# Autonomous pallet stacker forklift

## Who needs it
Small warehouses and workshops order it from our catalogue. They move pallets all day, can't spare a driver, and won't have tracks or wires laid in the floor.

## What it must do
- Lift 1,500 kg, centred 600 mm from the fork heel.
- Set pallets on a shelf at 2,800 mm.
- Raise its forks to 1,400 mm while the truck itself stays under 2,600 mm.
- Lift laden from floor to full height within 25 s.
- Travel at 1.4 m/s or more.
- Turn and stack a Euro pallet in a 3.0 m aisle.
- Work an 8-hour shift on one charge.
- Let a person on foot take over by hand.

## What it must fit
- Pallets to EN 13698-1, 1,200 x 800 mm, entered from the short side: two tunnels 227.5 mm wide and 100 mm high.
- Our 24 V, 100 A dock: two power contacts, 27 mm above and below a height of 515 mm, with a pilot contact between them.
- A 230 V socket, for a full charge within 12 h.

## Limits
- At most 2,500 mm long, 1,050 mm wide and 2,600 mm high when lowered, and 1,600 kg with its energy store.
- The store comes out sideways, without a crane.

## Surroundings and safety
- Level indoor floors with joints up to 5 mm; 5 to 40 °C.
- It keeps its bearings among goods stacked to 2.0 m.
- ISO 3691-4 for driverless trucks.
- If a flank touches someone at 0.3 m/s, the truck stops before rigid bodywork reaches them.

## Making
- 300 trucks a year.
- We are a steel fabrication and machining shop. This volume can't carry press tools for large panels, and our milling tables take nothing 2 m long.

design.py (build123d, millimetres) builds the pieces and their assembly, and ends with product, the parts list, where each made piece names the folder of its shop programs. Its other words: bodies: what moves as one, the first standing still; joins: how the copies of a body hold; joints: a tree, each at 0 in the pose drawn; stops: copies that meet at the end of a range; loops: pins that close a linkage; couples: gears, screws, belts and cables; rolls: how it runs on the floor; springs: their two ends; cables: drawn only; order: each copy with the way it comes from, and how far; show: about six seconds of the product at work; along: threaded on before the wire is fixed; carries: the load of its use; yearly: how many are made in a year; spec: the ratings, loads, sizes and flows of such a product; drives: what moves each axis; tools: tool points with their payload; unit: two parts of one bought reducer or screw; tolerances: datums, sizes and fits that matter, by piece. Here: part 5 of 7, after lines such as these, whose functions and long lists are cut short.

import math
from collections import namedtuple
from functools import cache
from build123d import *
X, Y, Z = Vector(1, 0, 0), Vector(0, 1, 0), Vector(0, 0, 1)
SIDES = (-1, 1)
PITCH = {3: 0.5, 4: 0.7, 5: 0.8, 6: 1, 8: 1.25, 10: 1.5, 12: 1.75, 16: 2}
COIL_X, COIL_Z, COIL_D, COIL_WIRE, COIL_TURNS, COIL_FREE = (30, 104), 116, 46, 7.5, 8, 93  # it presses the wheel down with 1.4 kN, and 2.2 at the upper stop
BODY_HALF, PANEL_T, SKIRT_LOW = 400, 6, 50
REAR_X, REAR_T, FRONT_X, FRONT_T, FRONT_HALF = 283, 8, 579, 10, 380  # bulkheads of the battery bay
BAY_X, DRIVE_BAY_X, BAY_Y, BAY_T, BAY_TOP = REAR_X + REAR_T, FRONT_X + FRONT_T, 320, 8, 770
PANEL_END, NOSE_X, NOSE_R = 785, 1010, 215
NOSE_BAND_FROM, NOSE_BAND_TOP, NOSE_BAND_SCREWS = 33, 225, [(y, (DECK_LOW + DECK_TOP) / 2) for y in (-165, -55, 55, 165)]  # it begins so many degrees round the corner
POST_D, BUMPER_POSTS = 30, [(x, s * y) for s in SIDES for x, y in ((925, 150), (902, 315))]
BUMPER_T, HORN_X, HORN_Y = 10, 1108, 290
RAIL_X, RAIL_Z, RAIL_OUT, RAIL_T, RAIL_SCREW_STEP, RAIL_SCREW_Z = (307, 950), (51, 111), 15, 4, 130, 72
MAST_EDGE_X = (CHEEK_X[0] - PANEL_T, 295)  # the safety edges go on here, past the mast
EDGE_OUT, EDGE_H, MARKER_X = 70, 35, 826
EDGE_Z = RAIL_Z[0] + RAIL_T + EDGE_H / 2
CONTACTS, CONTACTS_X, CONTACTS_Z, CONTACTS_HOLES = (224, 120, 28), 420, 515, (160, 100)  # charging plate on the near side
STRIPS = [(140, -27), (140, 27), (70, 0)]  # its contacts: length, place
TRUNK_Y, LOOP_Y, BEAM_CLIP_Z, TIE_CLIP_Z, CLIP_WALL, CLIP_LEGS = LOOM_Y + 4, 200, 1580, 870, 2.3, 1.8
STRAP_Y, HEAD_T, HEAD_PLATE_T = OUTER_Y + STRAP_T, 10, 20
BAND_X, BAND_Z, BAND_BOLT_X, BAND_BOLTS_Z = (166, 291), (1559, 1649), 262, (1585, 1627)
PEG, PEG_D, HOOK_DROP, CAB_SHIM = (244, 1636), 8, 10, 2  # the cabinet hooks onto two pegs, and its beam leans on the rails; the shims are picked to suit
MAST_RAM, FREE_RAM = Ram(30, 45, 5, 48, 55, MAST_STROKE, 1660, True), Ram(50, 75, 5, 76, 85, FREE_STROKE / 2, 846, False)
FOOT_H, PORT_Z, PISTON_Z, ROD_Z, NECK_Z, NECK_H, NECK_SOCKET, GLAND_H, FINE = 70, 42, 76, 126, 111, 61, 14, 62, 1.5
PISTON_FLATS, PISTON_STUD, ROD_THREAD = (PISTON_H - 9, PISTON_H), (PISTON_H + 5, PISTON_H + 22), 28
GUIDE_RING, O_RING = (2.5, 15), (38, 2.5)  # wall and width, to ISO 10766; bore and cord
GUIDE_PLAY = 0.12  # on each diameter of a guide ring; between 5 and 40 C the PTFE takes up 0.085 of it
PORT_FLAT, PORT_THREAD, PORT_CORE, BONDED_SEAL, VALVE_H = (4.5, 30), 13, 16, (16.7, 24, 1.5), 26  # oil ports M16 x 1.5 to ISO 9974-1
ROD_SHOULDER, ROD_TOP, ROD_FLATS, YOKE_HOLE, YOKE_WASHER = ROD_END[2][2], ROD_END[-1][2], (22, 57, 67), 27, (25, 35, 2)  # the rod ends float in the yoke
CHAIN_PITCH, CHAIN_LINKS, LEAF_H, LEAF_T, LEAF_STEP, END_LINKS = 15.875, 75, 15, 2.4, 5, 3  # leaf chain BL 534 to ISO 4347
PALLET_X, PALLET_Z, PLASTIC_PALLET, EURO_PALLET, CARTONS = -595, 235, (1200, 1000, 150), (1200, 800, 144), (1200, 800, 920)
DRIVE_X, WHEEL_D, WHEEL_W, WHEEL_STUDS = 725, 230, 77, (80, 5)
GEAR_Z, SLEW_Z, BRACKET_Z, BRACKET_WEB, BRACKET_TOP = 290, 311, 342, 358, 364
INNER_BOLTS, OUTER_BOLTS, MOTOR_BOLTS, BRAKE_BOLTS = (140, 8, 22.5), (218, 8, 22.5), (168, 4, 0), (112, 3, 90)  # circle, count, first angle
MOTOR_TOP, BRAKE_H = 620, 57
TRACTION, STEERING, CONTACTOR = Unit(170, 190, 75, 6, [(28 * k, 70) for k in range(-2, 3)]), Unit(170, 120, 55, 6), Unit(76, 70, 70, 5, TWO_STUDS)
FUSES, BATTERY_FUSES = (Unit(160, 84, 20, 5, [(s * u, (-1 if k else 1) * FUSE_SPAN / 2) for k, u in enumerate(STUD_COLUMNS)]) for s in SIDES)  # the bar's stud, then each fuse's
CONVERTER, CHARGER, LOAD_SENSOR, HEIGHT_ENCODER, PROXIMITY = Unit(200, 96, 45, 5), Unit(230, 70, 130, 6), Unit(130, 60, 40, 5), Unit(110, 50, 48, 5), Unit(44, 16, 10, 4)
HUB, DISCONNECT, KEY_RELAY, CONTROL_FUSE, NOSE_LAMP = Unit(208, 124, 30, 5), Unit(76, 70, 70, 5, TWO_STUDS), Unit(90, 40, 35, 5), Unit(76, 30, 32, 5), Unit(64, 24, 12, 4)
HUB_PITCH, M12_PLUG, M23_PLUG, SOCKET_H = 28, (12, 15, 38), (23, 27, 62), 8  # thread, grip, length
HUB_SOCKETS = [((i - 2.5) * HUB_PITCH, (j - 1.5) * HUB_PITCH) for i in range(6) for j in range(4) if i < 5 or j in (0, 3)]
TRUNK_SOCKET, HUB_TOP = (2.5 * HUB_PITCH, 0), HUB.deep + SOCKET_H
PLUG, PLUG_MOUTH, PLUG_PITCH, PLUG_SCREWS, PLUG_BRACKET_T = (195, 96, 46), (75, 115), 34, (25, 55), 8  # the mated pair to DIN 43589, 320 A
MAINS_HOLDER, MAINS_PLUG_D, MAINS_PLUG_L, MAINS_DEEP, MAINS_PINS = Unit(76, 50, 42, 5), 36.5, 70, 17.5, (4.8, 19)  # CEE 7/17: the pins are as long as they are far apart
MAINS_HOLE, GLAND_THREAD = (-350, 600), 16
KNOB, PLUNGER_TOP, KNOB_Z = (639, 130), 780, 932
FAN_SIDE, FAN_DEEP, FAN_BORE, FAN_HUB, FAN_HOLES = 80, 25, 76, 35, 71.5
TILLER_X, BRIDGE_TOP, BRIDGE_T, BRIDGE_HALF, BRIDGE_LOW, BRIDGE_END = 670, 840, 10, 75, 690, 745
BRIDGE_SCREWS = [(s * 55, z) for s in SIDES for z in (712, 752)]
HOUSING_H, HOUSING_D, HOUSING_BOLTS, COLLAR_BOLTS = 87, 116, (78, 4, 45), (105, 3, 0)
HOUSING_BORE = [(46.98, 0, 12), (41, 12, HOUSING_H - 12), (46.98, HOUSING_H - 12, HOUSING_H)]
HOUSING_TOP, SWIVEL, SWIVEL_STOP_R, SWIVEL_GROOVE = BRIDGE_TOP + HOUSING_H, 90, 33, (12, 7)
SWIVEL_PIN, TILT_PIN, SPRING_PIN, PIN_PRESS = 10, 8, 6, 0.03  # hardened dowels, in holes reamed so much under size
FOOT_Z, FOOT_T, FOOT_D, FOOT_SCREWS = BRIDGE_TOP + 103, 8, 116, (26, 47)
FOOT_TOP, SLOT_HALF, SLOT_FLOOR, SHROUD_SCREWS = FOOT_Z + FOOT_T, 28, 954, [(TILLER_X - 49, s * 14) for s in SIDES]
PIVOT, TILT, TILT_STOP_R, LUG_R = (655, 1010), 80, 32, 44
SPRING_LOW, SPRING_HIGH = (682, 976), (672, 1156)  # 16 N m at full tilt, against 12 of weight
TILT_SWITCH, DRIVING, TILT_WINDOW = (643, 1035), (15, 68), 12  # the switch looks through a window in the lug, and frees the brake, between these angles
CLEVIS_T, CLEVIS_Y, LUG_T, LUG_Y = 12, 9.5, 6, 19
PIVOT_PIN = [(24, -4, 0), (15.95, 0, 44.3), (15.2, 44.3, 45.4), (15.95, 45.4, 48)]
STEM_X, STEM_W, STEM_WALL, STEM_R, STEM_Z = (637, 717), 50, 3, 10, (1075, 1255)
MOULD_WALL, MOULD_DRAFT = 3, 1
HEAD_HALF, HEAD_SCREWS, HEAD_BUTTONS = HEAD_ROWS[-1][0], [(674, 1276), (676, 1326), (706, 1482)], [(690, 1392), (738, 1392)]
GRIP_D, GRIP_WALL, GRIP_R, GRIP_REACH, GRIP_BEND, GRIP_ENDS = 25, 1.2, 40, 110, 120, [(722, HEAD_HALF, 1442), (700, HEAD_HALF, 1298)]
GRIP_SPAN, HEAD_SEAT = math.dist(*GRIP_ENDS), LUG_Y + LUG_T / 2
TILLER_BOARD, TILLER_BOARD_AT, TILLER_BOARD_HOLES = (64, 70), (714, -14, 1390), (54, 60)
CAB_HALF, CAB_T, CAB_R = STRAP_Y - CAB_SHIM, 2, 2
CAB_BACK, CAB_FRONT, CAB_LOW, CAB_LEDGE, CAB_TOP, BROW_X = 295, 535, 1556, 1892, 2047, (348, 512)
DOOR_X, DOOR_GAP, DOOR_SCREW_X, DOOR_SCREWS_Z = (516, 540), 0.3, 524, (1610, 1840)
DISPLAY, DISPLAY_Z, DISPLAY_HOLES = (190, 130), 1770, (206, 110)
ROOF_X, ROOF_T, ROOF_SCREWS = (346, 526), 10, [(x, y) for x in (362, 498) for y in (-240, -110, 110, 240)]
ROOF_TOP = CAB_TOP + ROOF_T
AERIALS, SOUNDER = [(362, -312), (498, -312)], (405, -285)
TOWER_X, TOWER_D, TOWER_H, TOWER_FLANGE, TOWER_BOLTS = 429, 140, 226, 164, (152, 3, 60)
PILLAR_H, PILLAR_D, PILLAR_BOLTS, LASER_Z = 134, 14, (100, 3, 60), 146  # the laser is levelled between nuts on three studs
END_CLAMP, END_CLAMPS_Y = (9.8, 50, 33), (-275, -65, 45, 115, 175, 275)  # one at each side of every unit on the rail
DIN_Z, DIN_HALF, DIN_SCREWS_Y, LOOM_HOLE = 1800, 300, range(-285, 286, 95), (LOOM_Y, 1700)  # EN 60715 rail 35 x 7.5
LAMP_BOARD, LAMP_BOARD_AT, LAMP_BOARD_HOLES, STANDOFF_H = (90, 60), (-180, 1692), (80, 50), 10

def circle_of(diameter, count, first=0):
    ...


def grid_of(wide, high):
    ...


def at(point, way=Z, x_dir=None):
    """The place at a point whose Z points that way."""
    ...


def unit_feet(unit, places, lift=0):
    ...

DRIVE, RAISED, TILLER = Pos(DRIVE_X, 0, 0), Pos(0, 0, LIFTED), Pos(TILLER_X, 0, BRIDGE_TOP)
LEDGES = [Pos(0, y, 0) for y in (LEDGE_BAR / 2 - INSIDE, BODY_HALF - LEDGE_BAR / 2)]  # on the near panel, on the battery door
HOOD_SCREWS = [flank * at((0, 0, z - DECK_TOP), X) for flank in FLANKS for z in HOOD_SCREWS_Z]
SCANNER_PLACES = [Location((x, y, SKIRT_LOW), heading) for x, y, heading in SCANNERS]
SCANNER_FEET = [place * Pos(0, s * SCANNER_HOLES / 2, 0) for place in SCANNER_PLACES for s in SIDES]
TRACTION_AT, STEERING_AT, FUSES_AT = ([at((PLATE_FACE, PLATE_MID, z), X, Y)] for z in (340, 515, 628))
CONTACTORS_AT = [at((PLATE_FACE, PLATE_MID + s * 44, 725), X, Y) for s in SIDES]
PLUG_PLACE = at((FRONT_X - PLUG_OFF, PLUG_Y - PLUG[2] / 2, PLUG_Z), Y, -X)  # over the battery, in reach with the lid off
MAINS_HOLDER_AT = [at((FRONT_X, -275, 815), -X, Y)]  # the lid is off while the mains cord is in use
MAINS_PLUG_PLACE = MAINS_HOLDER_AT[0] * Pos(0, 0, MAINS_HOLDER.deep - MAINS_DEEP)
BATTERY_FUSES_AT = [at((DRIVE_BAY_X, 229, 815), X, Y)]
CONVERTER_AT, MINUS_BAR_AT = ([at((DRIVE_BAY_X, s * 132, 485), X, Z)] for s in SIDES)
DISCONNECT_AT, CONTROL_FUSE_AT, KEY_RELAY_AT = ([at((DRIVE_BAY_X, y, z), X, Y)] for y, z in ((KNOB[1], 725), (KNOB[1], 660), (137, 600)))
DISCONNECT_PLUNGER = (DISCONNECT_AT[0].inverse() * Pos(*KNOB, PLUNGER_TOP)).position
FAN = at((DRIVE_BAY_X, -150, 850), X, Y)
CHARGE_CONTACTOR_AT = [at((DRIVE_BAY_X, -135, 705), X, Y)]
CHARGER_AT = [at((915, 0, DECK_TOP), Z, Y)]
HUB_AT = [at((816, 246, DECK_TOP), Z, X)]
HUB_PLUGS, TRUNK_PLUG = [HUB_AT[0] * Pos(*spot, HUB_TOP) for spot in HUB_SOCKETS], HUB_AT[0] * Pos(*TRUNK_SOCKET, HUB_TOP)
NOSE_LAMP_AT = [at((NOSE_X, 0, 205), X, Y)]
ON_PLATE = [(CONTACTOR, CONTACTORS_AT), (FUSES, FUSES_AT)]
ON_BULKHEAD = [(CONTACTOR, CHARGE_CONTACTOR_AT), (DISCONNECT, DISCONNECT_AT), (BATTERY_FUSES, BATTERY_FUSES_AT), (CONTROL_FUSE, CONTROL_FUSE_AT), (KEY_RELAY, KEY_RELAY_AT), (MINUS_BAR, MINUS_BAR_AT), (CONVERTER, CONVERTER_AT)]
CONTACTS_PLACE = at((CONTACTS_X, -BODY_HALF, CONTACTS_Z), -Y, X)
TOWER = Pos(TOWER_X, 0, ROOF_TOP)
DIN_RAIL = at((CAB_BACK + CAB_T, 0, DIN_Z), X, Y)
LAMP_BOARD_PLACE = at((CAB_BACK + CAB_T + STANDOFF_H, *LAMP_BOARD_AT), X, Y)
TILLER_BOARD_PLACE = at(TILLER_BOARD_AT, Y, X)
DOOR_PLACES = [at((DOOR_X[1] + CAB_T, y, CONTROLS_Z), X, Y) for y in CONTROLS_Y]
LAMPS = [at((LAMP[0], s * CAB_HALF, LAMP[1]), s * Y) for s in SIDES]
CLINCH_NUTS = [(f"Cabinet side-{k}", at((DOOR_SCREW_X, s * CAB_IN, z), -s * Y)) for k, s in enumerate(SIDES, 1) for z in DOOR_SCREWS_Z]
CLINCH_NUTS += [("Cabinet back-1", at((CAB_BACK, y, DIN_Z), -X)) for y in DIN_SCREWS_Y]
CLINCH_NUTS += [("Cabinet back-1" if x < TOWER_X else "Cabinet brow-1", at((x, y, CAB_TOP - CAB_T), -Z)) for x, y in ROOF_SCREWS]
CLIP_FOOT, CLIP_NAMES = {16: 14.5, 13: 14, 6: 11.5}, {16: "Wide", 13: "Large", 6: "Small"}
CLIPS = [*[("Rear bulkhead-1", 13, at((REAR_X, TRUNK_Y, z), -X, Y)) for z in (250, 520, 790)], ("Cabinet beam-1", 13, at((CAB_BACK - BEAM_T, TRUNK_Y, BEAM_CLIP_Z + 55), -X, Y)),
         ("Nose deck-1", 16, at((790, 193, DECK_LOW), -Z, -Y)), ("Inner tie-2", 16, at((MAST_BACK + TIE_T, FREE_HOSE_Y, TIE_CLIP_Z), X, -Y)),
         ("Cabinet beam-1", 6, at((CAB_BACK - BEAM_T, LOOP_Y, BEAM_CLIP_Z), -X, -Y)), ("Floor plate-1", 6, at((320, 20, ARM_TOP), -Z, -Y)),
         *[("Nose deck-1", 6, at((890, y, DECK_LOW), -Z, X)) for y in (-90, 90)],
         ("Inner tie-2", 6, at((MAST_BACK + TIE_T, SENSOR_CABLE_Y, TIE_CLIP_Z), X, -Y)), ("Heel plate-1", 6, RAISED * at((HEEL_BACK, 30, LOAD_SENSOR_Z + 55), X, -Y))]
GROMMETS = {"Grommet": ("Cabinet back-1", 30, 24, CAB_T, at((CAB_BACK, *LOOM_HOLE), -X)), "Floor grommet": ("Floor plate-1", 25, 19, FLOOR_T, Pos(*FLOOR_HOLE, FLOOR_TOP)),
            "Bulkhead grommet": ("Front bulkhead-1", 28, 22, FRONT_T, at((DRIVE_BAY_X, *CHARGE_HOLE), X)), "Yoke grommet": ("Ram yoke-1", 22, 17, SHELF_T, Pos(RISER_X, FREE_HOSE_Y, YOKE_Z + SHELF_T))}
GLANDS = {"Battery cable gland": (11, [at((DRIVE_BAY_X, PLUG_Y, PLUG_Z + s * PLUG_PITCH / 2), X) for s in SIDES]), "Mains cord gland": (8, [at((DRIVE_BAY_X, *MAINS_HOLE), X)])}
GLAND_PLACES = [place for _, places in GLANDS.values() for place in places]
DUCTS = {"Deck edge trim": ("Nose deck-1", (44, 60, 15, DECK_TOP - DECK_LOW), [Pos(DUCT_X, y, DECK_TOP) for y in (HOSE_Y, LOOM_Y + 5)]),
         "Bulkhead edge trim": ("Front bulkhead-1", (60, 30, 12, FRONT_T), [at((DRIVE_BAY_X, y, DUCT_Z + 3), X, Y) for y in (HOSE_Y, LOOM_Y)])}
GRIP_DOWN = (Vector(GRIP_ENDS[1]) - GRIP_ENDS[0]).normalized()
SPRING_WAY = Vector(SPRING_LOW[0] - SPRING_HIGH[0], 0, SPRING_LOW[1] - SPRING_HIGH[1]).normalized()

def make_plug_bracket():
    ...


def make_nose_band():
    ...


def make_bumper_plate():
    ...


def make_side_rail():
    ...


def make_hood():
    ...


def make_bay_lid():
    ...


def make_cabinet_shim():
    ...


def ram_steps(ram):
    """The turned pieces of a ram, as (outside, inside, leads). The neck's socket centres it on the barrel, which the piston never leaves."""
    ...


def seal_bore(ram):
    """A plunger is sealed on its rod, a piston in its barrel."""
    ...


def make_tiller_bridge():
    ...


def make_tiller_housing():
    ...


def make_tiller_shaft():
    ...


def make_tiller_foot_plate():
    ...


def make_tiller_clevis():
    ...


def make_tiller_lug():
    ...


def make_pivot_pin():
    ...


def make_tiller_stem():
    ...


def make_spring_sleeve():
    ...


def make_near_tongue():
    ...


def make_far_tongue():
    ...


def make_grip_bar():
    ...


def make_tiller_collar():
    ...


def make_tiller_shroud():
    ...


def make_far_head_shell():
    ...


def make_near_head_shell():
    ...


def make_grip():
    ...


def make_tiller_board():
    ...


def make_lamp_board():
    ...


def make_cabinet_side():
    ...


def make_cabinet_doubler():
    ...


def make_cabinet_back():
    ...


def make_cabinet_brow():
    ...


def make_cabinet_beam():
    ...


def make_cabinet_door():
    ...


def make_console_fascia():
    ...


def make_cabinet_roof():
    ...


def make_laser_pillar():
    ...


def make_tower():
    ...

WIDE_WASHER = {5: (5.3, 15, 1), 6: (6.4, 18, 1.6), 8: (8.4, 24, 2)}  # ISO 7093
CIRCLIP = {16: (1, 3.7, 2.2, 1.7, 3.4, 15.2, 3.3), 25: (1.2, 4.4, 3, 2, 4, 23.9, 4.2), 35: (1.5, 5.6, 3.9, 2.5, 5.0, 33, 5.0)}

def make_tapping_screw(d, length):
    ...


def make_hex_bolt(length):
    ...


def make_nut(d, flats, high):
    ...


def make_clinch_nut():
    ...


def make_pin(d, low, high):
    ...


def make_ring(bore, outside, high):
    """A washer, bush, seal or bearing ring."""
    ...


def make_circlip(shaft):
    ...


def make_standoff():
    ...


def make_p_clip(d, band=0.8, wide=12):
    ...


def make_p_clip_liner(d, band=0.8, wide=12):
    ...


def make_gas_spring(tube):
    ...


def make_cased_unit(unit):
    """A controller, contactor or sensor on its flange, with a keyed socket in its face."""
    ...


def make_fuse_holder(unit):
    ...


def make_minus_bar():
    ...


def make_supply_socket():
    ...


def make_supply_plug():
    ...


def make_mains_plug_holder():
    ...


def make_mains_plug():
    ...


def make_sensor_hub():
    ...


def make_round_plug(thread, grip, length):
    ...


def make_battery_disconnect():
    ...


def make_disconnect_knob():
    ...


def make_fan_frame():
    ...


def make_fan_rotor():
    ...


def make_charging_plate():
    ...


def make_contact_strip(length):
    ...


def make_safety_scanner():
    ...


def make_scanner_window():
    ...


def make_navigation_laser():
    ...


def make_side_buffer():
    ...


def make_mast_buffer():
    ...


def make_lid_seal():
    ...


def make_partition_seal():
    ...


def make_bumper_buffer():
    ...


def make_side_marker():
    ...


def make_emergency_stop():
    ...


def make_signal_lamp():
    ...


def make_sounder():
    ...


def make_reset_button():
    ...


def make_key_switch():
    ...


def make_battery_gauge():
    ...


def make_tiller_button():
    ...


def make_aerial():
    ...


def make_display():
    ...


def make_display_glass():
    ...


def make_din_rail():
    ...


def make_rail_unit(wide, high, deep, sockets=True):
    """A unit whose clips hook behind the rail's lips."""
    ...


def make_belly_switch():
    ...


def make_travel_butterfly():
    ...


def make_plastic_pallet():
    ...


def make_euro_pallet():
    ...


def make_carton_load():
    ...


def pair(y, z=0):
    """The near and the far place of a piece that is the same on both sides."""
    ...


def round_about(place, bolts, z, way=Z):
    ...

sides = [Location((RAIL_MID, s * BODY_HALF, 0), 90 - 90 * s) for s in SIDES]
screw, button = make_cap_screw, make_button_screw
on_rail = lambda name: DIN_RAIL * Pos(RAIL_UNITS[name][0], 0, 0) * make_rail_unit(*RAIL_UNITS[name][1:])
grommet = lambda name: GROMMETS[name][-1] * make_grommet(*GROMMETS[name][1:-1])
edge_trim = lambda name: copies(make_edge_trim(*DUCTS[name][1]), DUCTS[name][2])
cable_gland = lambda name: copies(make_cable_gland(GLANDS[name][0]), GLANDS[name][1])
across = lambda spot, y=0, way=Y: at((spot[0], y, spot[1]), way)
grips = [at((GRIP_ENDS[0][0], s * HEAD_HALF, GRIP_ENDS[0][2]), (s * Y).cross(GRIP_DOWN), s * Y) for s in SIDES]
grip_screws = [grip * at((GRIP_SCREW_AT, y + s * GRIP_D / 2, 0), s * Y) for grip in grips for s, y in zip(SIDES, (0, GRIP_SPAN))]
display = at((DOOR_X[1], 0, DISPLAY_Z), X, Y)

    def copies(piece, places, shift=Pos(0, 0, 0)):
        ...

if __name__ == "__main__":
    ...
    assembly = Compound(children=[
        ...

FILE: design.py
        *copies(screw(6, 12), unit_feet(TRACTION, TRACTION_AT, 5) + unit_feet(STEERING, STEERING_AT, 5)),  # Controller screw
        *copies(make_cased_unit(CONTACTOR), CONTACTORS_AT + CHARGE_CONTACTOR_AT),  # Contactor
        FUSES_AT[0] * make_fuse_holder(FUSES),  # Fuse holder-1
        BATTERY_FUSES_AT[0] * make_fuse_holder(BATTERY_FUSES),  # Battery fuse holder-1
        CONTROL_FUSE_AT[0] * make_cased_unit(CONTROL_FUSE),  # Control fuse holder-1
        MINUS_BAR_AT[0] * make_minus_bar(),  # Minus bar-1
        CONVERTER_AT[0] * make_cased_unit(CONVERTER),  # Converter-1
        PLUG_PLACE * make_plug_bracket(),  # Plug bracket-1
        PLUG_PLACE * make_supply_socket(),  # Supply socket-1
        PLUG_PLACE * make_supply_plug(),  # Supply plug-1
        *copies(screw(6, 55), [PLUG_PLACE * Pos(x, 0, PLUG[2]) for x in PLUG_SCREWS]),  # Plug screw
        *cable_gland("Battery cable gland"),  # Battery cable gland
        *cable_gland("Mains cord gland"),  # Mains cord gland
        *copies(make_nut(20, 24, 5), GLAND_PLACES, at((0, 0, -FRONT_T), -Z)),  # Gland nut
        MAINS_HOLDER_AT[0] * make_mains_plug_holder(),  # Mains plug holder-1
        *copies(screw(5, 12), unit_feet(MAINS_HOLDER, MAINS_HOLDER_AT, 5)),  # Holder screw
        MAINS_PLUG_PLACE * make_mains_plug(),  # Mains plug-1
        DISCONNECT_AT[0] * make_battery_disconnect(),  # Battery disconnect-1
        Pos(*KNOB, 0) * make_disconnect_knob(),  # Disconnect knob-1
        KEY_RELAY_AT[0] * make_cased_unit(KEY_RELAY),  # Key relay-1
        FAN * make_fan_frame(),  # Fan frame-1
        FAN * make_fan_rotor(),  # Fan rotor-1
        *copies(screw(4, 30), [FAN * Pos(u, v, FAN_DEEP) for u, v in grid_of(FAN_HOLES, FAN_HOLES)]),  # Fan screw, thread lock
        *copies(screw(5, 12), [foot for unit, places in ON_PLATE + ON_BULKHEAD for foot in unit_feet(unit, places, 5)]),  # Switchgear screw
        CHARGER_AT[0] * make_cased_unit(CHARGER),  # Charger-1
        *copies(screw(6, 16), unit_feet(CHARGER, CHARGER_AT, 5)),  # Charger screw
        CONTACTS_PLACE * make_charging_plate(),  # Charging plate-1
        *copies(make_contact_strip(STRIPS[0][0]), [CONTACTS_PLACE * Pos(0, y, 0) for _, y in STRIPS[:2]]),  # Charging strip
        CONTACTS_PLACE * make_contact_strip(STRIPS[2][0]),  # Pilot strip-1
        *copies(screw(6, 25), [CONTACTS_PLACE * Pos(x, y, 18) for x, y in grid_of(*CONTACTS_HOLES)]),  # Charging plate screw
        HUB_AT[0] * make_sensor_hub(),  # Sensor hub-1
        *copies(make_round_plug(*M12_PLUG), HUB_PLUGS),  # Hub plug
        TRUNK_PLUG * make_round_plug(*M23_PLUG),  # Trunk plug-1
        *copies(screw(5, 12), unit_feet(HUB, HUB_AT, 5)),  # Hub screw

        make_partition_seal(),  # Partition seal-1
        make_hood(),  # Hood-1
        *copies(make_ring(*WIDE_WASHER[6]), HOOD_SCREWS),  # Hood washer
        *copies(button(6, 16), HOOD_SCREWS, Pos(0, 0, WIDE_WASHER[6][2])),  # Hood screw
        make_nose_band(),  # Nose band-1

        *copies(button(8, 20), [at((NOSE_X, y, z), X) for y, z in NOSE_BAND_SCREWS]),  # Nose band screw, thread lock
        NOSE_LAMP_AT[0] * make_cased_unit(NOSE_LAMP),  # Nose lamp-1
        *copies(screw(4, 10), unit_feet(NOSE_LAMP, NOSE_LAMP_AT, 5)),  # Nose lamp screw
        *copies(make_lid_seal(), LEDGES),  # Lid strip
        make_bay_lid(),  # Bay lid-1
        make_bumper_plate(),  # Bumper plate-1
        *copies(screw(10, 25), [at((x, y, SKIRT_LOW - BUMPER_T), -Z) for x, y in BUMPER_POSTS]),  # Bumper screw, thread lock
        *copies(make_bumper_buffer(), pair(HORN_Y)),  # Bumper buffer
        *copies(make_safety_scanner(), SCANNER_PLACES),  # Safety scanner
        *copies(make_scanner_window(), SCANNER_PLACES),  # Scanner window
        *copies(screw(5, 12), SCANNER_FEET, Pos(0, 0, 5)),  # Scanner screw
        *copies(make_side_rail(), sides),  # Side rail
        *copies(button(6, 10), [side * across((k * RAIL_SCREW_STEP, RAIL_SCREW_Z), RAIL_T) for side in sides for k in (-1, 0, 1)]),  # Rail screw
        *copies(make_side_buffer(), sides),  # Side buffer
        *copies(make_mast_buffer(), [Location((sum(MAST_EDGE_X) / 2, s * (BODY_HALF + 3 * PANEL_T - RAIL_T), 0), 90 - 90 * s) for s in SIDES]),  # Mast buffer
        *copies(make_side_marker(), [at((MARKER_X, s * (BODY_HALF + EDGE_OUT), EDGE_Z), s * Y, X) for s in SIDES]),  # Side marker

        make_tiller_bridge(),  # Tiller bridge-1
        *copies(screw(10, 20), [at((DRIVE_BAY_X + BRIDGE_T, y, z), X) for y, z in BRIDGE_SCREWS]),  # Bridge screw, thread lock
        TILLER * make_tiller_housing(),  # Tiller housing-1
        *copies(screw(8, 25), round_about(TILLER, HOUSING_BOLTS, -BRIDGE_T, -Z)),  # Housing screw
        *copies(make_ring(25, 32, 12), [TILLER * Pos(0, 0, z) for _, z, _ in HOUSING_BORE[::2]]),  # Tiller bearing inner ring
        *copies(make_ring(32.5, 47, 12), [TILLER * Pos(0, 0, z) for _, z, _ in HOUSING_BORE[::2]]),  # Tiller bearing outer ring
        TILLER * make_tiller_shaft(),  # Tiller shaft-1
        TILLER * Pos(0, 0, -1.25) * make_circlip(25),  # Tiller circlip-1
        TILLER * Pos(-SWIVEL_STOP_R, 0, HOUSING_H - 6) * make_pin(SWIVEL_PIN, 0, 22),  # Swivel stop pin-1
        TILLER * Pos(0, 0, -30) * make_ring(25.06, 84, 9),  # Swivel encoder ring-1
        make_tiller_collar(),  # Tiller collar-1
        *copies(screw(4, 12), round_about(TILLER, COLLAR_BOLTS, HOUSING_H + MOULD_WALL)),  # Collar screw
        make_tiller_foot_plate(),  # Tiller foot plate-1
        *copies(screw(6, 20), [Pos(TILLER_X + x, y, FOOT_TOP) for x, y in grid_of(*FOOT_SCREWS)]),  # Foot screw, thread lock
        *copies(make_tiller_clevis(), pair(CLEVIS_Y)),  # Tiller clevis
        *copies(make_ring(16, 18, CLEVIS_T), [across(PIVOT, s * CLEVIS_Y - CLEVIS_T / 2) for s in SIDES]),  # Pivot bush
        across((PIVOT[0], PIVOT[1] - TILT_STOP_R), -22.5) * make_pin(TILT_PIN, 0, 45),  # Tilt stop pin-1
        across(SPRING_LOW, -15) * make_pin(SPRING_PIN, 0, 30),  # Lower spring pin-1
        across(SPRING_HIGH, -STEM_W / 2) * make_pin(SPRING_PIN, 0, STEM_W),  # Upper spring pin-1
        at((SPRING_HIGH[0], 0, SPRING_HIGH[1]), SPRING_WAY, Y.cross(SPRING_WAY)) * make_gas_spring(True),  # Gas spring tube-1
        at((SPRING_LOW[0], 0, SPRING_LOW[1]), -SPRING_WAY, Y.cross(SPRING_WAY)) * make_gas_spring(False),  # Gas spring rod-1
        make_tiller_shroud(),  # Tiller shroud-1
        *copies(screw(4, 10), [Pos(x, y, SLOT_FLOOR) for x, y in SHROUD_SCREWS]),  # Shroud screw
        across(PIVOT, -LUG_Y - LUG_T / 2) * make_pivot_pin(),  # Pivot pin-1
        across(PIVOT, PIVOT_PIN[2][1] + 0.05 - LUG_Y - LUG_T / 2) * make_circlip(16),  # Pivot circlip-1
        *copies(make_tiller_lug(), pair(LUG_Y), Pos(PIVOT[0], 0, PIVOT[1])),  # Tiller lug
        make_tiller_stem(),  # Tiller stem-1
        Pos(0, -LUG_Y, 0) * make_near_tongue(),  # Near tongue-1
        Pos(0, LUG_Y, 0) * make_far_tongue(),  # Far tongue-1
        *copies(make_grip_bar(), [at((x, 0, z), Y, s * GRIP_DOWN) for s, (x, _, z) in zip(SIDES, GRIP_ENDS)]),  # Grip bar
        *copies(make_spring_sleeve(), [across(SPRING_HIGH, s * STEM_W / 2, -s * Y) for s in SIDES]),  # Spring sleeve
        across(TILT_SWITCH, CLEVIS_Y + CLEVIS_T / 2 - 0.5) * make_pin(8, -10, 0),  # Tilt switch, thread lock-1
        make_near_head_shell(),  # Near head shell-1
        make_far_head_shell(),  # Far head shell-1
        *copies(screw(5, 12), [across(spot, s * (HEAD_SEAT + MOULD_WALL), s * Y) for s in SIDES for spot in HEAD_SCREWS]),  # Head screw
        *copies(make_grip(), grips),  # Grip
        *copies(button(5, 10), grip_screws),  # Grip screw, thread lock
        *copies(make_travel_butterfly(), grips, at((1, 0, 0), X, -Y)),  # Travel butterfly
        *copies(make_pin(4, -12, 0), grips, at((13, GRIP_D / 2 + 12, 0), Y)),  # Butterfly set screw
        *copies(make_tiller_button(), [across(spot, s * HEAD_HALF, s * Y) for s in SIDES for spot in HEAD_BUTTONS]),  # Tiller button
        *copies(make_nut(16, 19, 4), [across(spot, s * (HEAD_HALF - MOULD_WALL), -s * Y) for s in SIDES for spot in HEAD_BUTTONS]),  # Button nut
        make_belly_switch(),  # Belly switch-1
        TILLER_BOARD_PLACE * make_tiller_board(),  # Tiller board-1
        *copies(make_tapping_screw(2.9, 9.5), [TILLER_BOARD_PLACE * Pos(x, y, 1.6) for x, y in grid_of(*TILLER_BOARD_HOLES)]),  # Tiller board screw

        make_cabinet_back(),  # Cabinet back-1
        make_cabinet_brow(),  # Cabinet brow-1
        make_cabinet_beam(),  # Cabinet beam-1
        *copies(make_cabinet_side(), pair(CAB_HALF - CAB_T / 2)),  # Cabinet side
        *copies(make_cabinet_doubler(), pair(CAB_HALF + CAB_T / 2)),  # Cabinet doubler
        *copies(make_cabinet_shim(), pair(CAB_HALF + CAB_SHIM / 2)),  # Cabinet shim
        *copies(make_ring(*WIDE_WASHER[8]), [across((BAND_BOLT_X, z), s * (STRAP_Y + HEAD_T), s * Y) for s in SIDES for z in BAND_BOLTS_Z]),  # Cabinet washer
        *copies(make_hex_bolt(25), [across((BAND_BOLT_X, z), s * (STRAP_Y + HEAD_T + WIDE_WASHER[8][2]), s * Y) for s in SIDES for z in BAND_BOLTS_Z]),  # Cabinet bolt, thread lock
        *copies(make_clinch_nut(), [place for _, place in CLINCH_NUTS]),  # Clinch nut
        make_cabinet_door(),  # Cabinet door-1
        make_console_fascia(),  # Console fascia-1
        *copies(button(4, 8), [across((DOOR_SCREW_X, z), s * (CAB_HALF + CAB_T + DOOR_GAP), s * Y) for s in SIDES for z in DOOR_SCREWS_Z]),  # Door screw
        display * make_display(),  # Display-1
        display * make_display_glass(),  # Display glass-1
        *copies(button(4, 8), [display * at((x, y, -CAB_T), -Z) for x, y in grid_of(*DISPLAY_HOLES)]),  # Display screw
        *copies(make_emergency_stop(), DOOR_PLACES[:2]),  # Emergency stop
        DOOR_PLACES[2] * make_key_switch(),  # Key switch-1
        DOOR_PLACES[3] * make_reset_button(),  # Reset button-1
        DOOR_PLACES[4] * make_battery_gauge(),  # Battery gauge-1
        *copies(make_signal_lamp(), LAMPS),  # Signal lamp
        Pos(*SOUNDER, ROOF_TOP) * make_sounder(),  # Sounder-1
        *copies(make_nut(22, 27, 5), [place * at((0, 0, -sheets * CAB_T), -Z) for sheets, places in ((2, DOOR_PLACES), (1, LAMPS)) for place in places] + [at((*SOUNDER, CAB_TOP), -Z)]),  # Panel nut
        grommet("Grommet"),  # Grommet-1
        grommet("Floor grommet"),  # Floor grommet-1
        grommet("Bulkhead grommet"),  # Bulkhead grommet-1
        grommet("Yoke grommet"),  # Yoke grommet-1
        *edge_trim("Deck edge trim"),  # Deck edge trim
        *edge_trim("Bulkhead edge trim"),  # Bulkhead edge trim
        *copies(make_p_clip(16), [place for _, d, place in CLIPS if d == 16]),  # Wide P-clip
        *copies(make_p_clip(13), [place for _, d, place in CLIPS if d == 13]),  # Large P-clip
        *copies(make_p_clip(6), [place for _, d, place in CLIPS if d == 6]),  # Small P-clip
        *copies(make_p_clip_liner(16), [place for _, d, place in CLIPS if d == 16]),  # Wide clip liner
        *copies(make_p_clip_liner(13), [place for _, d, place in CLIPS if d == 13]),  # Large clip liner
        *copies(make_p_clip_liner(6), [place for _, d, place in CLIPS if d == 6]),  # Small clip liner
        *copies(button(5, 8), [place * Pos(CLIP_FOOT[d], 0, CLIP_LEGS) for _, d, place in CLIPS]),  # Clip screw
        DIN_RAIL * make_din_rail(),  # Top-hat rail-1
        *copies(button(4, 6), [DIN_RAIL * Pos(y, 0, 1) for y in DIN_SCREWS_Y]),  # Top-hat rail screw
        on_rail("Computer"),  # Computer-1
        on_rail("Safety controller"),  # Safety controller-1
        on_rail("Radio switch"),  # Radio switch-1
        on_rail("Terminals"),  # Terminals-1
        *copies(make_rail_unit(*END_CLAMP, sockets=False), [DIN_RAIL * Pos(y, 0, 0) for y in END_CLAMPS_Y]),  # End clamp
        LAMP_BOARD_PLACE * make_lamp_board(),  # Lamp board-1
        *copies(make_standoff(), [LAMP_BOARD_PLACE * Pos(x, y, 0) for x, y in grid_of(*LAMP_BOARD_HOLES)]),  # Standoff
        *copies(make_nut(3, 5.5, 2.4), [LAMP_BOARD_PLACE * at((x, y, -STANDOFF_H - CAB_T), -Z) for x, y in grid_of(*LAMP_BOARD_HOLES)]),  # Standoff nut
        *copies(screw(3, 6), [LAMP_BOARD_PLACE * Pos(x, y, 1.6) for x, y in grid_of(*LAMP_BOARD_HOLES)]),  # Lamp board screw
        make_cabinet_roof(),  # Cabinet roof-1
        *copies(button(4, 16), [Pos(x, y, ROOF_TOP) for x, y in ROOF_SCREWS]),  # Roof screw
        *copies(make_aerial(), [Pos(x, y, ROOF_TOP) for x, y in AERIALS]),  # Aerial
        *copies(make_laser_pillar(), round_about(TOWER, PILLAR_BOLTS, 0)),  # Laser pillar
        *copies(screw(6, 20), round_about(TOWER, PILLAR_BOLTS, -ROOF_T, -Z)),  # Pillar screw
        TOWER * Pos(0, 0, LASER_Z) * make_navigation_laser(),  # Navigation laser-1
        *copies(make_pin(6, -40, 0), round_about(TOWER, PILLAR_BOLTS, PILLAR_H + 29)),  # Laser stud, thread lock
        *copies(make_nut(6, 10, 5.2), round_about(TOWER, PILLAR_BOLTS, LASER_Z, -Z) + round_about(TOWER, PILLAR_BOLTS, LASER_Z + 6)),  # Levelling nut
        TOWER * make_tower(),  # Tower-1
        *copies(screw(4, 12), round_about(TOWER, TOWER_BOLTS, MOULD_WALL)),  # Tower screw

        Pos(PALLET_X, 0, PALLET_Z) * make_plastic_pallet(),  # Plastic pallet-1
        Pos(PALLET_X, 0, PALLET_Z + PLASTIC_PALLET[2]) * make_euro_pallet(),  # Euro pallet-1
        Pos(PALLET_X, 0, PALLET_Z + PLASTIC_PALLET[2] + EURO_PALLET[2]) * make_carton_load(),  # Carton load-1
    ])


# ---------------------------------------------------------------- Product
DARK, YELLOW, BLACK = "#2b3032 paint", "#f0ac0c paint", "#1c1e1f plastic"
S235, S355 = "mild steel S235", "structural steel S355"
GEARBOX = "helical-bevel wheel gearbox 22:1, taper roller bearings 32008 and 32005, 10 kN wheel load, 900 N m static"
MOTOR = "three-phase traction motor 24 V 2.8 kW, 9 N m, 30 N m peak, 3000 rpm, with temperature sensor"
BRAKE = "spring-applied brake 16 N m, 24 V 30 W, bore 20"
SLEWING = "sealed four-point slewing bearing 110 x 240 x 31, static 135 kN"
STEER_MOTOR = "brushless planetary gear motor 24 V 0.4 kW, 50:1, 40 N m, 60 rpm, with encoder"
STEER_ENCODER = "absolute multi-turn safety encoder on a bearing block, 24 V, CANopen"
CASTOR = f"sprung stabiliser castor, 125 x 40 polyurethane, 400 kg, swing arm with 17 mm of travel, ground coil spring of wire {COIL_WIRE}, free length {COIL_FREE}"
LIFT_CHAIN = f"leaf chain BL 534, {CHAIN_LINKS} pitches, inner links at both ends, 49 kN"
PULLEY_BEARING = "double-row ball bearing 3307-2RS C3, 35 x 80 x 34.9, static 35 kN"
BAY_ROLLER = "steel conveyor roller 30 x 250 with ball bearings, axle 10, 160 kg"
BAY_FAN = "axial fan 80 x 80 x 25, 24 V 2.4 W, 64 m3/h, brushless"
LOAD_WHEEL = "polyurethane load wheel 85 x 66 with two bearings 6204, 650 kg"
DRIVE_WHEEL = "polyurethane drive wheel 230 x 77, five holes"
GAS_SPRING = "gas spring with eyes 6/15, stroke 60, length 185, 400 N"
SCANNER = "safety laser scanner, 270 degrees, 24 V 4 W"
CHARGING = "charging contact plate 24 V 100 A, two poles and a pilot"
PANEL = "touch display 8 inch, 24 V 8 W"
BATTERY_CONNECTOR = "keyed connector pair DIN 43589, 320 A"
P_CLIP = "P-clip {} mm, band 12 wide, rubber-lined steel, M5"


def n(name, *numbers):
    """The names of copies: n("Pin", 3) gives Pin-1 to Pin-3, n("Pin", 2, 4) Pin-2 to Pin-4."""
    first, last = (1, 1, *numbers)[-2:]
    return [f"{name}-{k}" for k in range(first, last + 1)]


def clips_on(carrier):
    """The P-clips on that copy, and their screws."""
    mine = [(k, CLIP_NAMES[d], sum(size == d for _, size, _ in CLIPS[:k])) for k, (on, d, _) in enumerate(CLIPS, 1) if on == carrier]
    return [f"{size} {part}-{number}" for _, size, number in mine for part in ("P-clip", "clip liner")], [f"Clip screw-{k}" for k, _, _ in mine]


def made(material, finish, *names, **more):
    return {name: {"folder": name.lower().replace(" ", "_"), "material": material, "finish": finish, **more} for name in names}


def bought(what, finish, grams, material="steel", **more):
    return {"bought": what, "material": material, "finish": finish, "grams": grams, **more}


def standard(what, *names):
    return {name: {"bought": what} for name in names}


def threads(d, low, high, spots=((0, 0),), male=False, pitch=None):
    return [{"male": male, "d": d, "pitch": pitch or PITCH.get(d, FINE), "from": [x, y, low], "to": [x, y, high]} for x, y in spots]


def circlip(shaft, grams):
    return bought(f"shaft circlip DIN 471 {shaft} x {CIRCLIP[shaft][0]:g}", "blackened spring steel", grams, "spring steel", flexible=True)


def dowel(d, length):
    return bought(f"hardened dowel pin {d} m6 x {length}, steel, ISO 8734", "ground steel", round(0.0062 * d * d * length, 1), "bearing steel")


def ram_pieces(name, ram):
    seat, seal = ram.barrel / 2 - PORT_FLAT[0], seal_bore(ram)
    port = {"male": False, "d": 16, "pitch": FINE, "from": [seat, 0, PORT_Z], "to": [seat - PORT_THREAD, 0, PORT_Z]}
    neck, gland = ram_steps(ram)["neck"][1][-1], ram_steps(ram)["gland"][0][-3]
    return {
        **made(S355, DARK, f"{name} foot", threads=[port, *threads(12, 0, 18)]),
        **made(S355, DARK, f"{name} barrel"),
        **made(S355, DARK, f"{name} neck", threads=threads(*neck)),
        **made("steel C45", "blackened steel", f"{name} gland", threads=threads(*gland, male=True)),
        f"{name} guide ring": bought(f"split guide ring {ram.rod} x {ram.rod + 5} x 15, wall {GUIDE_RING[0] - GUIDE_PLAY:g}, PTFE with bronze", "#6b5236 plastic", ram.rod / 2.7, "PTFE"),
        f"{name} seal": bought(f"hydraulic rod seal {seal} x {seal + 10} x 7, polyurethane u-cup, 400 bar", "blue rubber", seal / 8, "rubber, polyurethane", flexible=True),
        f"{name} wiper": bought(f"rod wiper {ram.rod} x {ram.rod + 10} x 7, NBR in a steel case", "black rubber", ram.rod / 5, "rubber NBR"),
    }


PIECES = {
    **made(S355, DARK, "Arm core", "Arm cheek", "Arm toe", "Arm tie", "Bogie stop", "Bogie rocker", "Floor plate", "Rear bulkhead", "Front bulkhead", "Nose deck", "Drive bearer", "Steering stop",
           "Near outer rail", "Far outer rail", "Mast foot", "Mast foot filler", "Mast heel", "Mast web", "Mast flat", "Head plate", "Head tie", "Cabinet lug", "Ram steady", "Guard bar", "Near inner rail", "Far inner rail", "Inner tie",
           "Ram shelf", "Anchor shelf", "Ram yoke", "Carriage stop", "Heel plate", "Fork blade", "Fork bar", "Fork shoe", "Roller plate", "Carriage cap", "Chain lug", "Roller stub", "Near tongue", "Far tongue"),
    **made(S235, DARK, "Bay wall", "Roller seat", "Lid ledge", "Near side panel", "Far side panel", "Battery door", "Door stay", "Mast cheek", "Door cheek", "Kick strip", "Edge plate", "Cheek cap", "Nose skirt", "Nose band", "Plug bracket",
           "Bumper post", "Hood lug", "Switch flag", "Bumper plate", "Lead strip", "Tiller bridge", "Tiller foot plate", "Tiller clevis", "Tiller lug", "Tiller stem", "Grip bar"),
    **made("steel DC01", YELLOW, "Cabinet back", "Cabinet brow", "Cabinet side", "Cabinet doubler", "Cabinet door"),
    **made("steel DC01", DARK, "Console fascia"),
    **made(S235, YELLOW, "Cabinet beam"),
    **made("wear steel 450 HB", DARK, "Mast track"),  # the head roller presses on it with 910 MPa
    **made("galvanised steel DX51D", "zinc steel", "Cabinet shim", "Castor shim"),
    **made("steel C45", "zinc steel", "Load axle", "Bogie pin", "Pivot pin", "Tiller shaft", "Chain pulley"),
    **made("steel C45", "blackened steel", "Spring sleeve", "Head stub", "Eccentric bush"),
    **made("alloy steel 42CrMo4", "blackened steel", "Crosshead", "Ring gear", "Steering pinion"),
    **made("phosphor bronze", "bronze", "Thrust pad", "Thrust ring"),
    **made("cast iron", "grey paint", "Drive bracket"),
    **made("aluminium 6061-T6", "aluminium", "Controller plate", "Tiller housing", "Laser pillar", "Side rail"),
    **made("aluminium 6061-T6", DARK, "Cabinet roof"),
    **made("ABS", "#f0ac0c plastic", "Hood", "Bay lid", "Tower"),
    **made("PC", "clear", "Mast guard"),
    **made("ABS", "#262b2b plastic", "Tiller collar", "Tiller shroud", "Near head shell", "Far head shell"),
    **made(S235, "#262b2b paint", "Grip"),
    **made("FR4", "green", "Tiller board", "Lamp board"),
    **ram_pieces("Mast ram", MAST_RAM),
    **made(S355, "steel", "Mast ram piston"),
    **made(S355, "chrome", "Mast ram rod"),
    **made(S355, "chrome", "Mast rod end", threads=threads(16, ROD_TOP, ROD_TOP - PORT_THREAD, pitch=FINE)),
    **standard(f"ORING {O_RING[0]}x{O_RING[1]}", "Mast ram O-ring"),
    **ram_pieces("Free ram", FREE_RAM),
    **made("phosphor bronze", "bronze", "Free ram piston", threads=threads(16, *PISTON_STUD, male=True)),
    **made("hardened shaft steel", "chrome", "Free ram rod", threads=threads(16, 0, ROD_THREAD) + threads(16, FREE_RAM.length, FREE_RAM.length - ROD_THREAD)),
    "Bogie bush": bought("wrapped composite bush 20 x 23 x 10", "bronze", 7.5),
    "Bay roller": bought(BAY_ROLLER, "zinc steel", 520),
    "Bay roller axle": bought(BAY_ROLLER, "steel", 175),
    "Load wheel": bought(LOAD_WHEEL, "#5a4a30 plastic", 1150, "polyurethane"),
    "Load wheel bearings": bought(LOAD_WHEEL, "steel", 330, "bearing steel"),
    "Castor plate": bought(CASTOR, "zinc steel", 1100),
    "Castor fork": bought(CASTOR, "zinc steel", 1400),
    "Castor arm": bought(CASTOR, "zinc steel", 700),
    "Castor spring": bought(CASTOR, "blue paint", 320, "spring steel"),
    "Castor wheel": bought(CASTOR, "#5a4a30 plastic", 1370, "polyurethane"),
    "Drive wheel rim": bought(DRIVE_WHEEL, "grey paint", 5000, "cast iron"),
    "Drive tyre": bought(DRIVE_WHEEL, "#5a4a30 plastic", 1200, "polyurethane"),
    "Slewing outer ring": bought(SLEWING, "ground steel", 4200, "bearing steel", threads=threads(8, BRACKET_Z, BRACKET_Z - 28, circle_of(*OUTER_BOLTS))),
    "Slewing inner ring": bought(SLEWING, "ground steel", 3100, "bearing steel"),
    "Gearbox housing": bought(GEARBOX, "grey paint", 17000, "cast iron", threads=threads(8, GEAR_Z, GEAR_Z - 15, circle_of(*INNER_BOLTS))),
    "Gearbox input pinion": bought(GEARBOX, "steel", 450),
    "Gearbox countershaft": bought(GEARBOX, "steel", 1800),
    "Gearbox wheel shaft": bought(GEARBOX, "steel", 3100, threads=threads(12, -22, -47, circle_of(*WHEEL_STUDS), True)),
    "Countershaft bearing": bought(GEARBOX, "ground steel", 115, "bearing steel"),
    "Wheel shaft bearing": bought(GEARBOX, "ground steel", 280, "bearing steel"),
    "Wheel shaft seal": bought(GEARBOX, "black rubber", 25, "rubber NBR"),
    "Traction motor stator": bought(MOTOR, "aluminium", 15500, threads=threads(6, MOTOR_TOP, MOTOR_TOP - 16, circle_of(*BRAKE_BOLTS))),
    "Traction motor rotor": bought(MOTOR, "steel", 8000),
    "Brake body": bought(BRAKE, "zinc steel", 3200, threads=threads(4, BRAKE_H, BRAKE_H - 10, circle_of(68, 2))),
    "Brake disc": bought(BRAKE, "blackened steel", 255),
    "Traction encoder": bought("hollow-shaft safety encoder, 1024 lines, 24 V", BLACK, 180, "aluminium"),
    "Steering motor": bought(STEER_MOTOR, "black paint", 5600),
    "Steering motor shaft": bought(STEER_MOTOR, "steel", 290),
    "Steering encoder": bought(STEER_ENCODER, "aluminium", 800, "aluminium"),
    "Steering encoder shaft": bought(STEER_ENCODER, "steel", 290),
    "Pinion key": bought("parallel key DIN6885 B 6 x 6 x 32, steel C45", "steel", 9),
    "Power pack": bought("hydraulic power pack 24 V 3 kW, gear pump 13.5 l/min, 160 bar relief, check valve, proportional lowering valve, pressure sensor, strainers, 7.5 l tank", "#8a8f94 paint", 28000),
    "Oil distributor": bought("hydraulic distributor block, G3/8 in, 2 x M16 x 1.5 out, 250 bar", "zinc steel", 800),
    "Burst valve": bought("hose-burst valve fitting M16 x 1.5, 250 bar", "zinc steel", 70, threads=threads(16, 0, -12, male=True, pitch=FINE)),
    "Bleed plug": bought("screw plug DIN908 M16x1.5, steel, hexagon socket 8", "zinc steel", 22, threads=threads(16, 0, -12, male=True, pitch=FINE)),
    "Yoke washer": bought("support washer DIN 988 S 25 x 35 x 2, hardened", "steel", 7),
    "Yoke shim": bought("shim ring DIN 988 25 x 35 x 1.5", "steel", 5.5),
    "Bonded seal": bought("bonded seal M16, 16.7 x 24 x 1.5, nitrile, 400 bar", "zinc steel", 2),  # ring and lip, squeezed 23%, are drawn as one
    "Chain anchor": bought("anchor M16 for leaf chain BL 534", "zinc steel", 220, threads=threads(16, 50, -24, male=True)),
    **{f"Lift chain at the {end}": bought(LIFT_CHAIN, "blackened steel", 80) for end in ("mast", "carriage")},  # the two ends of one chain
    "Anchor pin": bought("hardened anchor pin 6 x 30 for leaf chain BL 534", "blackened steel", 8),
    "Split pin": bought("opened split pin ISO1234 1.6 x 12, in 6 mm pin, zinc-plated steel", "zinc steel", 0.2, flexible=True),
    "Mast roller": bought("sealed mast roller bearing 35 x 89.6 x 22, static 45 kN", "ground steel", 620, "bearing steel"),
    "Mast roller inner ring": bought("sealed mast roller bearing 35 x 89.6 x 22, static 45 kN", "ground steel", 260, "bearing steel"),
    "Head roller": bought("sealed mast roller bearing 35 x 72 x 22, static 35 kN", "ground steel", 340, "bearing steel"),
    "Head roller inner ring": bought("sealed mast roller bearing 35 x 72 x 22, static 35 kN", "ground steel", 150, "bearing steel"),
    "Head roller shim": bought("shim ring DIN 988 35 x 45 x 2", "steel", 10),
    "Side roller": bought("sealed needle track roller bearing NATR15-PP, 15 x 35 x 19, static 14 kN", "ground steel", 62, "bearing steel"),
    "Side roller inner ring": bought("sealed needle track roller bearing NATR15-PP, 15 x 35 x 19, static 14 kN", "ground steel", 35, "bearing steel"),
    "Side roller shim": bought("shim ring DIN 988 15 x 21 x 1", "steel", 1.3),
    "Pulley bearing inner ring": bought(PULLEY_BEARING, "ground steel", 290, "bearing steel"),
    "Pulley bearing outer ring": bought(PULLEY_BEARING, "ground steel", 450, "bearing steel"),
    "Pivot bush": bought("wrapped composite bush 16 x 18 x 12", "bronze", 5),
    "Gas spring tube": bought(GAS_SPRING, "black paint", 53),
    "Gas spring rod": bought(GAS_SPRING, "chrome", 27),
    "Roller circlip": circlip(35, 4), "Pulley circlip": circlip(35, 4), "Yoke circlip": circlip(25, 1.9), "Tiller circlip": circlip(25, 1.9), "Pivot circlip": circlip(16, 0.7),
    "Pulley bore circlip": bought("bore circlip DIN 472 80 x 2.5", "blackened spring steel", 24, "spring steel", flexible=True),
    "Battery": bought("lead-acid traction battery 24 V 375 Ah, 3 PzS, in a steel tray", "dark grey paint", 290000),
    "Traction controller": bought("AC traction controller 24 V 350 A with brake, contactor and valve outputs, CANopen", BLACK, 2800, "aluminium"),
    "Steering controller": bought("steering servo controller 24 V 60 A, CANopen", BLACK, 1100, "aluminium"),
    "Contactor": bought("DC contactor 250 A, coil 24 V with suppressor", BLACK, 650, "PA6-GF30"),
    "Fuse holder": bought("fuse holder with a bus bar, M8 studs and bolt-down fuses 300 A, 200 A and 40 A", BLACK, 520, "PA6-GF30"),
    "Battery fuse holder": bought("fuse holder with a bus bar, M8 studs and bolt-down fuses 400 A, 125 A and 50 A", BLACK, 520, "PA6-GF30"),
    "Control fuse holder": bought("covered fuse holder with a blade fuse 15 A", BLACK, 50, "PA6-GF30"),
    "Minus bar": bought("insulated terminal bus bar 400 A with eight M8 studs", BLACK, 560, "PA6-GF30"),
    "Battery disconnect": bought("emergency battery disconnect switch 24 V 250 A, push off, pull on, with an auxiliary contact", BLACK, 600, "PA6-GF30",
                                 threads=[{"male": False, "d": 8, "pitch": PITCH[8], "from": list(DISCONNECT_PLUNGER), "to": list(DISCONNECT_PLUNGER - 15 * Y)}]),
    "Disconnect knob": bought("mushroom knob 50 mm on an M8 stem", "red plastic", 95, "PA6", threads=threads(8, PLUNGER_TOP + 3, PLUNGER_TOP - 12, male=True)),
    "Key relay": bought("battery guard relay 24 V 30 A with two switch inputs, an off delay and a low-voltage cut-out", BLACK, 130, "PA6-GF30"),
    "Fan frame": bought(BAY_FAN, BLACK, 55, "PBT-GF30"),
    "Fan rotor": bought(BAY_FAN, BLACK, 30, "PBT-GF30"),
    "Supply socket": bought(BATTERY_CONNECTOR, BLACK, 480, "PA6-GF30"),
    "Supply plug": bought(BATTERY_CONNECTOR, "red plastic", 560, "PA6-GF30"),
    **{name: bought("cable gland M20 x 1.5, long thread, cable 7 to 13 mm, nylon, IP68", "grey plastic", 11, "PA6", threads=threads(20, 0, -GLAND_THREAD, male=True)) for name in GLANDS},
    "Gland nut": bought("gland locknut M20 x 1.5", "grey plastic", 1.5, "PA6", threads=threads(20, 0, 5)),
    "Mains plug": bought("European mains plug CEE 7/17, 16 A, on a coiled cord 2 x 1.5 mm2", BLACK, 45, "PVC"),
    "Mains plug holder": bought("parking clip for a CEE 7/17 plug", "grey plastic", 55, "PA6"),
    "Charger": bought("sealed, double insulated on-board charger, output 24 V 35 A, with two mains-present contacts and an enable input", "aluminium", 3800, "aluminium"),
    "Charging plate": bought(CHARGING, "#138a4e plastic", 850, "PA6-GF30"),
    "Charging strip": bought(CHARGING, "copper", 120, "copper"),
    "Pilot strip": bought(CHARGING, "copper", 60, "copper"),

    "Sensor hub": bought("safe input and output module with 22 keyed M12 sockets and an M23 socket, 24 V 5 W", "yellow plastic", 1100, "PBT-GF30",
                         threads=threads(12, HUB_TOP, HUB.deep, HUB_SOCKETS, pitch=1) + threads(23, HUB_TOP, HUB.deep, [TRUNK_SOCKET], pitch=1)),
    **{name: bought(f"moulded circular cable plug M{d}, keyed, straight", BLACK, grams, "PA6", threads=threads(d, 0, 2 - SOCKET_H, male=True, pitch=1)) for name, d, grams in (("Hub plug", 12, 14), ("Trunk plug", 23, 80))},
    "Safety scanner": bought(SCANNER, "#77828c paint", 450, "aluminium"),
    "Scanner window": bought(SCANNER, "#23282e plastic", 220, "PC"),
    "Navigation laser": bought("navigation laser scanner, 360 degrees, 24 V 10 W, Ethernet", "#2a2622 plastic", 900, "aluminium"),
    "Load sensor": bought("pallet camera with presence sensor and two sensor inputs, 24 V 6 W", BLACK, 380, "aluminium"),
    "Fork tip sensor": bought("photoelectric distance sensor 24 V in a smooth steel barrel 12 x 50", "steel", 25),
    "Lift height encoder": bought("draw-wire encoder 3500 mm, 24 V, CANopen", "aluminium", 550, "aluminium"),
    "Proximity switch": bought("flat inductive proximity switch 24 V, range 8 mm", "#2a6fb0 plastic", 12, "PBT-GF30"),
    "Tilt switch, thread lock": bought("short inductive proximity switch M8 x 1, 24 V, range 2 mm, NC", "steel", 4, threads=threads(8, 0, -10, male=True, pitch=1)),
    "Swivel encoder reader": bought("magnetic encoder reader 24 V", BLACK, 12, "PBT-GF30"),
    "Swivel encoder ring": bought("magnetic encoder ring 84, bore 25, absolute", "steel", 150),
    "Side buffer": bought("pressure-sensitive safety edge 35 x 66 to ISO 13856-2, rubber, 47 mm of overtravel, with two leads", "black rubber", 540, "rubber EPDM"),
    "Mast buffer": bought("pressure-sensitive safety edge 35 x 66, 197 long, to ISO 13856-2, rubber, 47 mm of overtravel, with an 8.2 kOhm end resistor", "black rubber", 165, "rubber EPDM"),
    "Lid strip": bought("self-adhesive rubber strip 20 x 2", "black rubber", 9, "rubber EPDM"),
    "Partition seal": bought("self-adhesive closed-cell EPDM foam strip 10 x 7", "black rubber", 25, "foam"),
    "Bumper buffer": bought("pressure-sensitive clip-on safety edge 44 x 30, 68 long, to ISO 13856-2, rubber, with two leads", "black rubber", 85, "rubber EPDM"),
    "Side marker": bought("self-adhesive side reflector 86 x 28", "#c8d22c plastic", 8, "acrylic"),
    "Belly switch": bought("body-protection switch, 1 NO + 1 NC", "#7a3a2c plastic", 70, "PA6",
                           threads=[{"male": False, "d": 5, "pitch": PITCH[5], **{end: [HEAD_SCREWS[2][0], s * HEAD_SEAT, HEAD_SCREWS[2][1]] for end, s in zip(("from", "to"), SIDES)}}]),
    "Travel butterfly": bought("self-centring Hall thumb control for a 25 mm grip, 5 V", "#55524f plastic", 45, "PA6", threads=[{"male": False, "d": 4, "pitch": PITCH[4], "from": [-27, 0, 12], "to": [-13, 0, 12]}]),
    "Tiller button": bought("push button 16 mm, 1 NO", "#6a6d70 plastic", 6, "PA6", threads=threads(16, 0, -12, male=True, pitch=1)),
    "Button nut": bought("panel nut M16 x 1", BLACK, 1, "PA6", threads=threads(16, 0, 4, pitch=1)),
    **{name: bought(f"large or penny washer ISO7093 M{d}, {WIDE_WASHER[d][1]} x {WIDE_WASHER[d][2]:g}, zinc steel", "zinc steel", grams) for name, d, grams in (("Guard washer", 5, 1.2), ("Hood washer", 6, 2.8), ("Cabinet washer", 8, 6.2))},
    "Display": bought(PANEL, BLACK, 950, "aluminium", threads=threads(4, 0, 7.5, grid_of(*DISPLAY_HOLES))),
    "Display glass": bought(PANEL, "#39465e plastic", 80, "glass"),
    "Emergency stop": bought("emergency stop button 22 mm, 40 mm head, twist release, 2 NC, with an M12 plug", "red plastic", 55, "PA6", threads=threads(22, 0, -14, male=True)),
    "Key switch": bought("key switch 22 mm, off, manual, automatic", BLACK, 50, "PA6", threads=threads(22, 0, -14, male=True)),
    "Reset button": bought("push button 22 mm, 1 NO", "blue plastic", 35, "PA6", threads=threads(22, 0, -14, male=True)),
    "Battery gauge": bought("battery gauge and hour meter 96 x 40 for a 22 mm hole, 24 V 1 W, CANopen", "#9fbf3a plastic", 70, "PC", threads=threads(22, 0, -14, male=True)),
    "Signal lamp": bought("LED dome lamp 84 mm, 24 V 3 W", "#e6ff5a plastic", 110, "PC", threads=threads(22, 0, -14, male=True)),
    "Nose lamp": bought("flat LED marker lamp, amber, 24 V 1 W", "#ffc21a plastic", 20, "PC"),
    "Sounder": bought("sounder 24 V 2 W", "grey plastic", 90, "ABS", threads=threads(22, 0, -22, male=True)),
    "Panel nut": bought("panel nut M22 x 1.5", BLACK, 2, "PA6", threads=threads(22, 0, 5)),
    "Aerial": bought("WLAN aerial on an M8 stud", BLACK, 20, "ABS", threads=threads(8, 0, -9, male=True)),
    **{name: bought(f"rubber grommet for a {hole} mm hole, {hole} x {bore}, {thick} mm panel", "black rubber", round(4 + thick / 7, 1), "rubber", flexible=True) for name, (_, hole, bore, thick, _) in GROMMETS.items()},
    **{name: bought(f"rubber edge trim for {size[-1]} mm plate", "black rubber", size[-1] / 4 + 2, "rubber EPDM") for name, (_, size, _) in DUCTS.items()},
    **{f"{size} P-clip": bought(P_CLIP.format(d), "zinc steel", grams) for size, d, grams in (("Wide", 16, 6.9), ("Large", 13, 6.1), ("Small", 6, 4.4))},
    **{f"{size} clip liner": bought(P_CLIP.format(d), "black rubber", grams, "rubber", flexible=True) for size, d, grams in (("Wide", 16, 1.7), ("Large", 13, 1.4), ("Small", 6, 0.7))},
    "Top-hat rail": bought("top-hat rail EN 60715 35 x 7.5, 600 long", "zinc steel", 210),
    "Computer": bought("fanless vehicle computer 24 V 35 W, CAN and Ethernet", "#50555a paint", 2400, "aluminium"),
    "Safety controller": bought("safety controller 24 V 8 W, two channels", "yellow plastic", 600, "PC"),
    "Converter": bought("isolated DC converter, 16 to 36 V in, 24 V out, 240 W", "aluminium", 950, "aluminium"),
    "Radio switch": bought("Ethernet switch with WLAN client, 24 V 6 W", "#2a6fb0 paint", 500, "aluminium"),
    "Terminals": bought("row of 16 rail terminals 2.5 mm2", "grey plastic", 160, "PA6"),
    "End clamp": bought("snap-on end clamp for a 35 mm rail", "grey plastic", 14, "PA6"),
    "Standoff": bought("hexagon standoff M3 x 10, male and female", "brass", 2, "brass", threads=threads(3, 0, -7) + threads(3, -STANDOFF_H, -STANDOFF_H - 5, male=True)),
    "Plastic pallet": bought("plastic pallet 1200 x 1000 with three runners", "#dcc414 plastic", 16000, "HDPE", prop=True),
    "Euro pallet": bought("Euro pallet EN 13698-1", "pine", 25000, "pine", prop=True),
    "Carton load": bought("30 cartons in stretch film", "#b3a184 paint", 300000, "card", prop=True),
    **standard("BEARING 6005", "Tiller bearing inner ring", "Tiller bearing outer ring"),
    **standard("ISO4762 M3x6", "Lamp board screw"),
    **standard("ISO4762 M4x10", "Shroud screw", "Nose lamp screw"),
    **standard("ISO4762 M4x30", "Fan screw, thread lock"),
    **standard("ISO4762 M4x12", "Encoder screw", "Switch screw", "Tower screw", "Collar screw"),
    **standard("ISO4762 M5x12", "Load sensor screw", "Height encoder screw", "Switchgear screw", "Holder screw", "Scanner screw", "Head screw", "Hub screw"),
    **standard("ISO4762 M6x12", "Controller screw"),
    **standard("ISO4762 M6x16", "Plate screw", "Charger screw"),
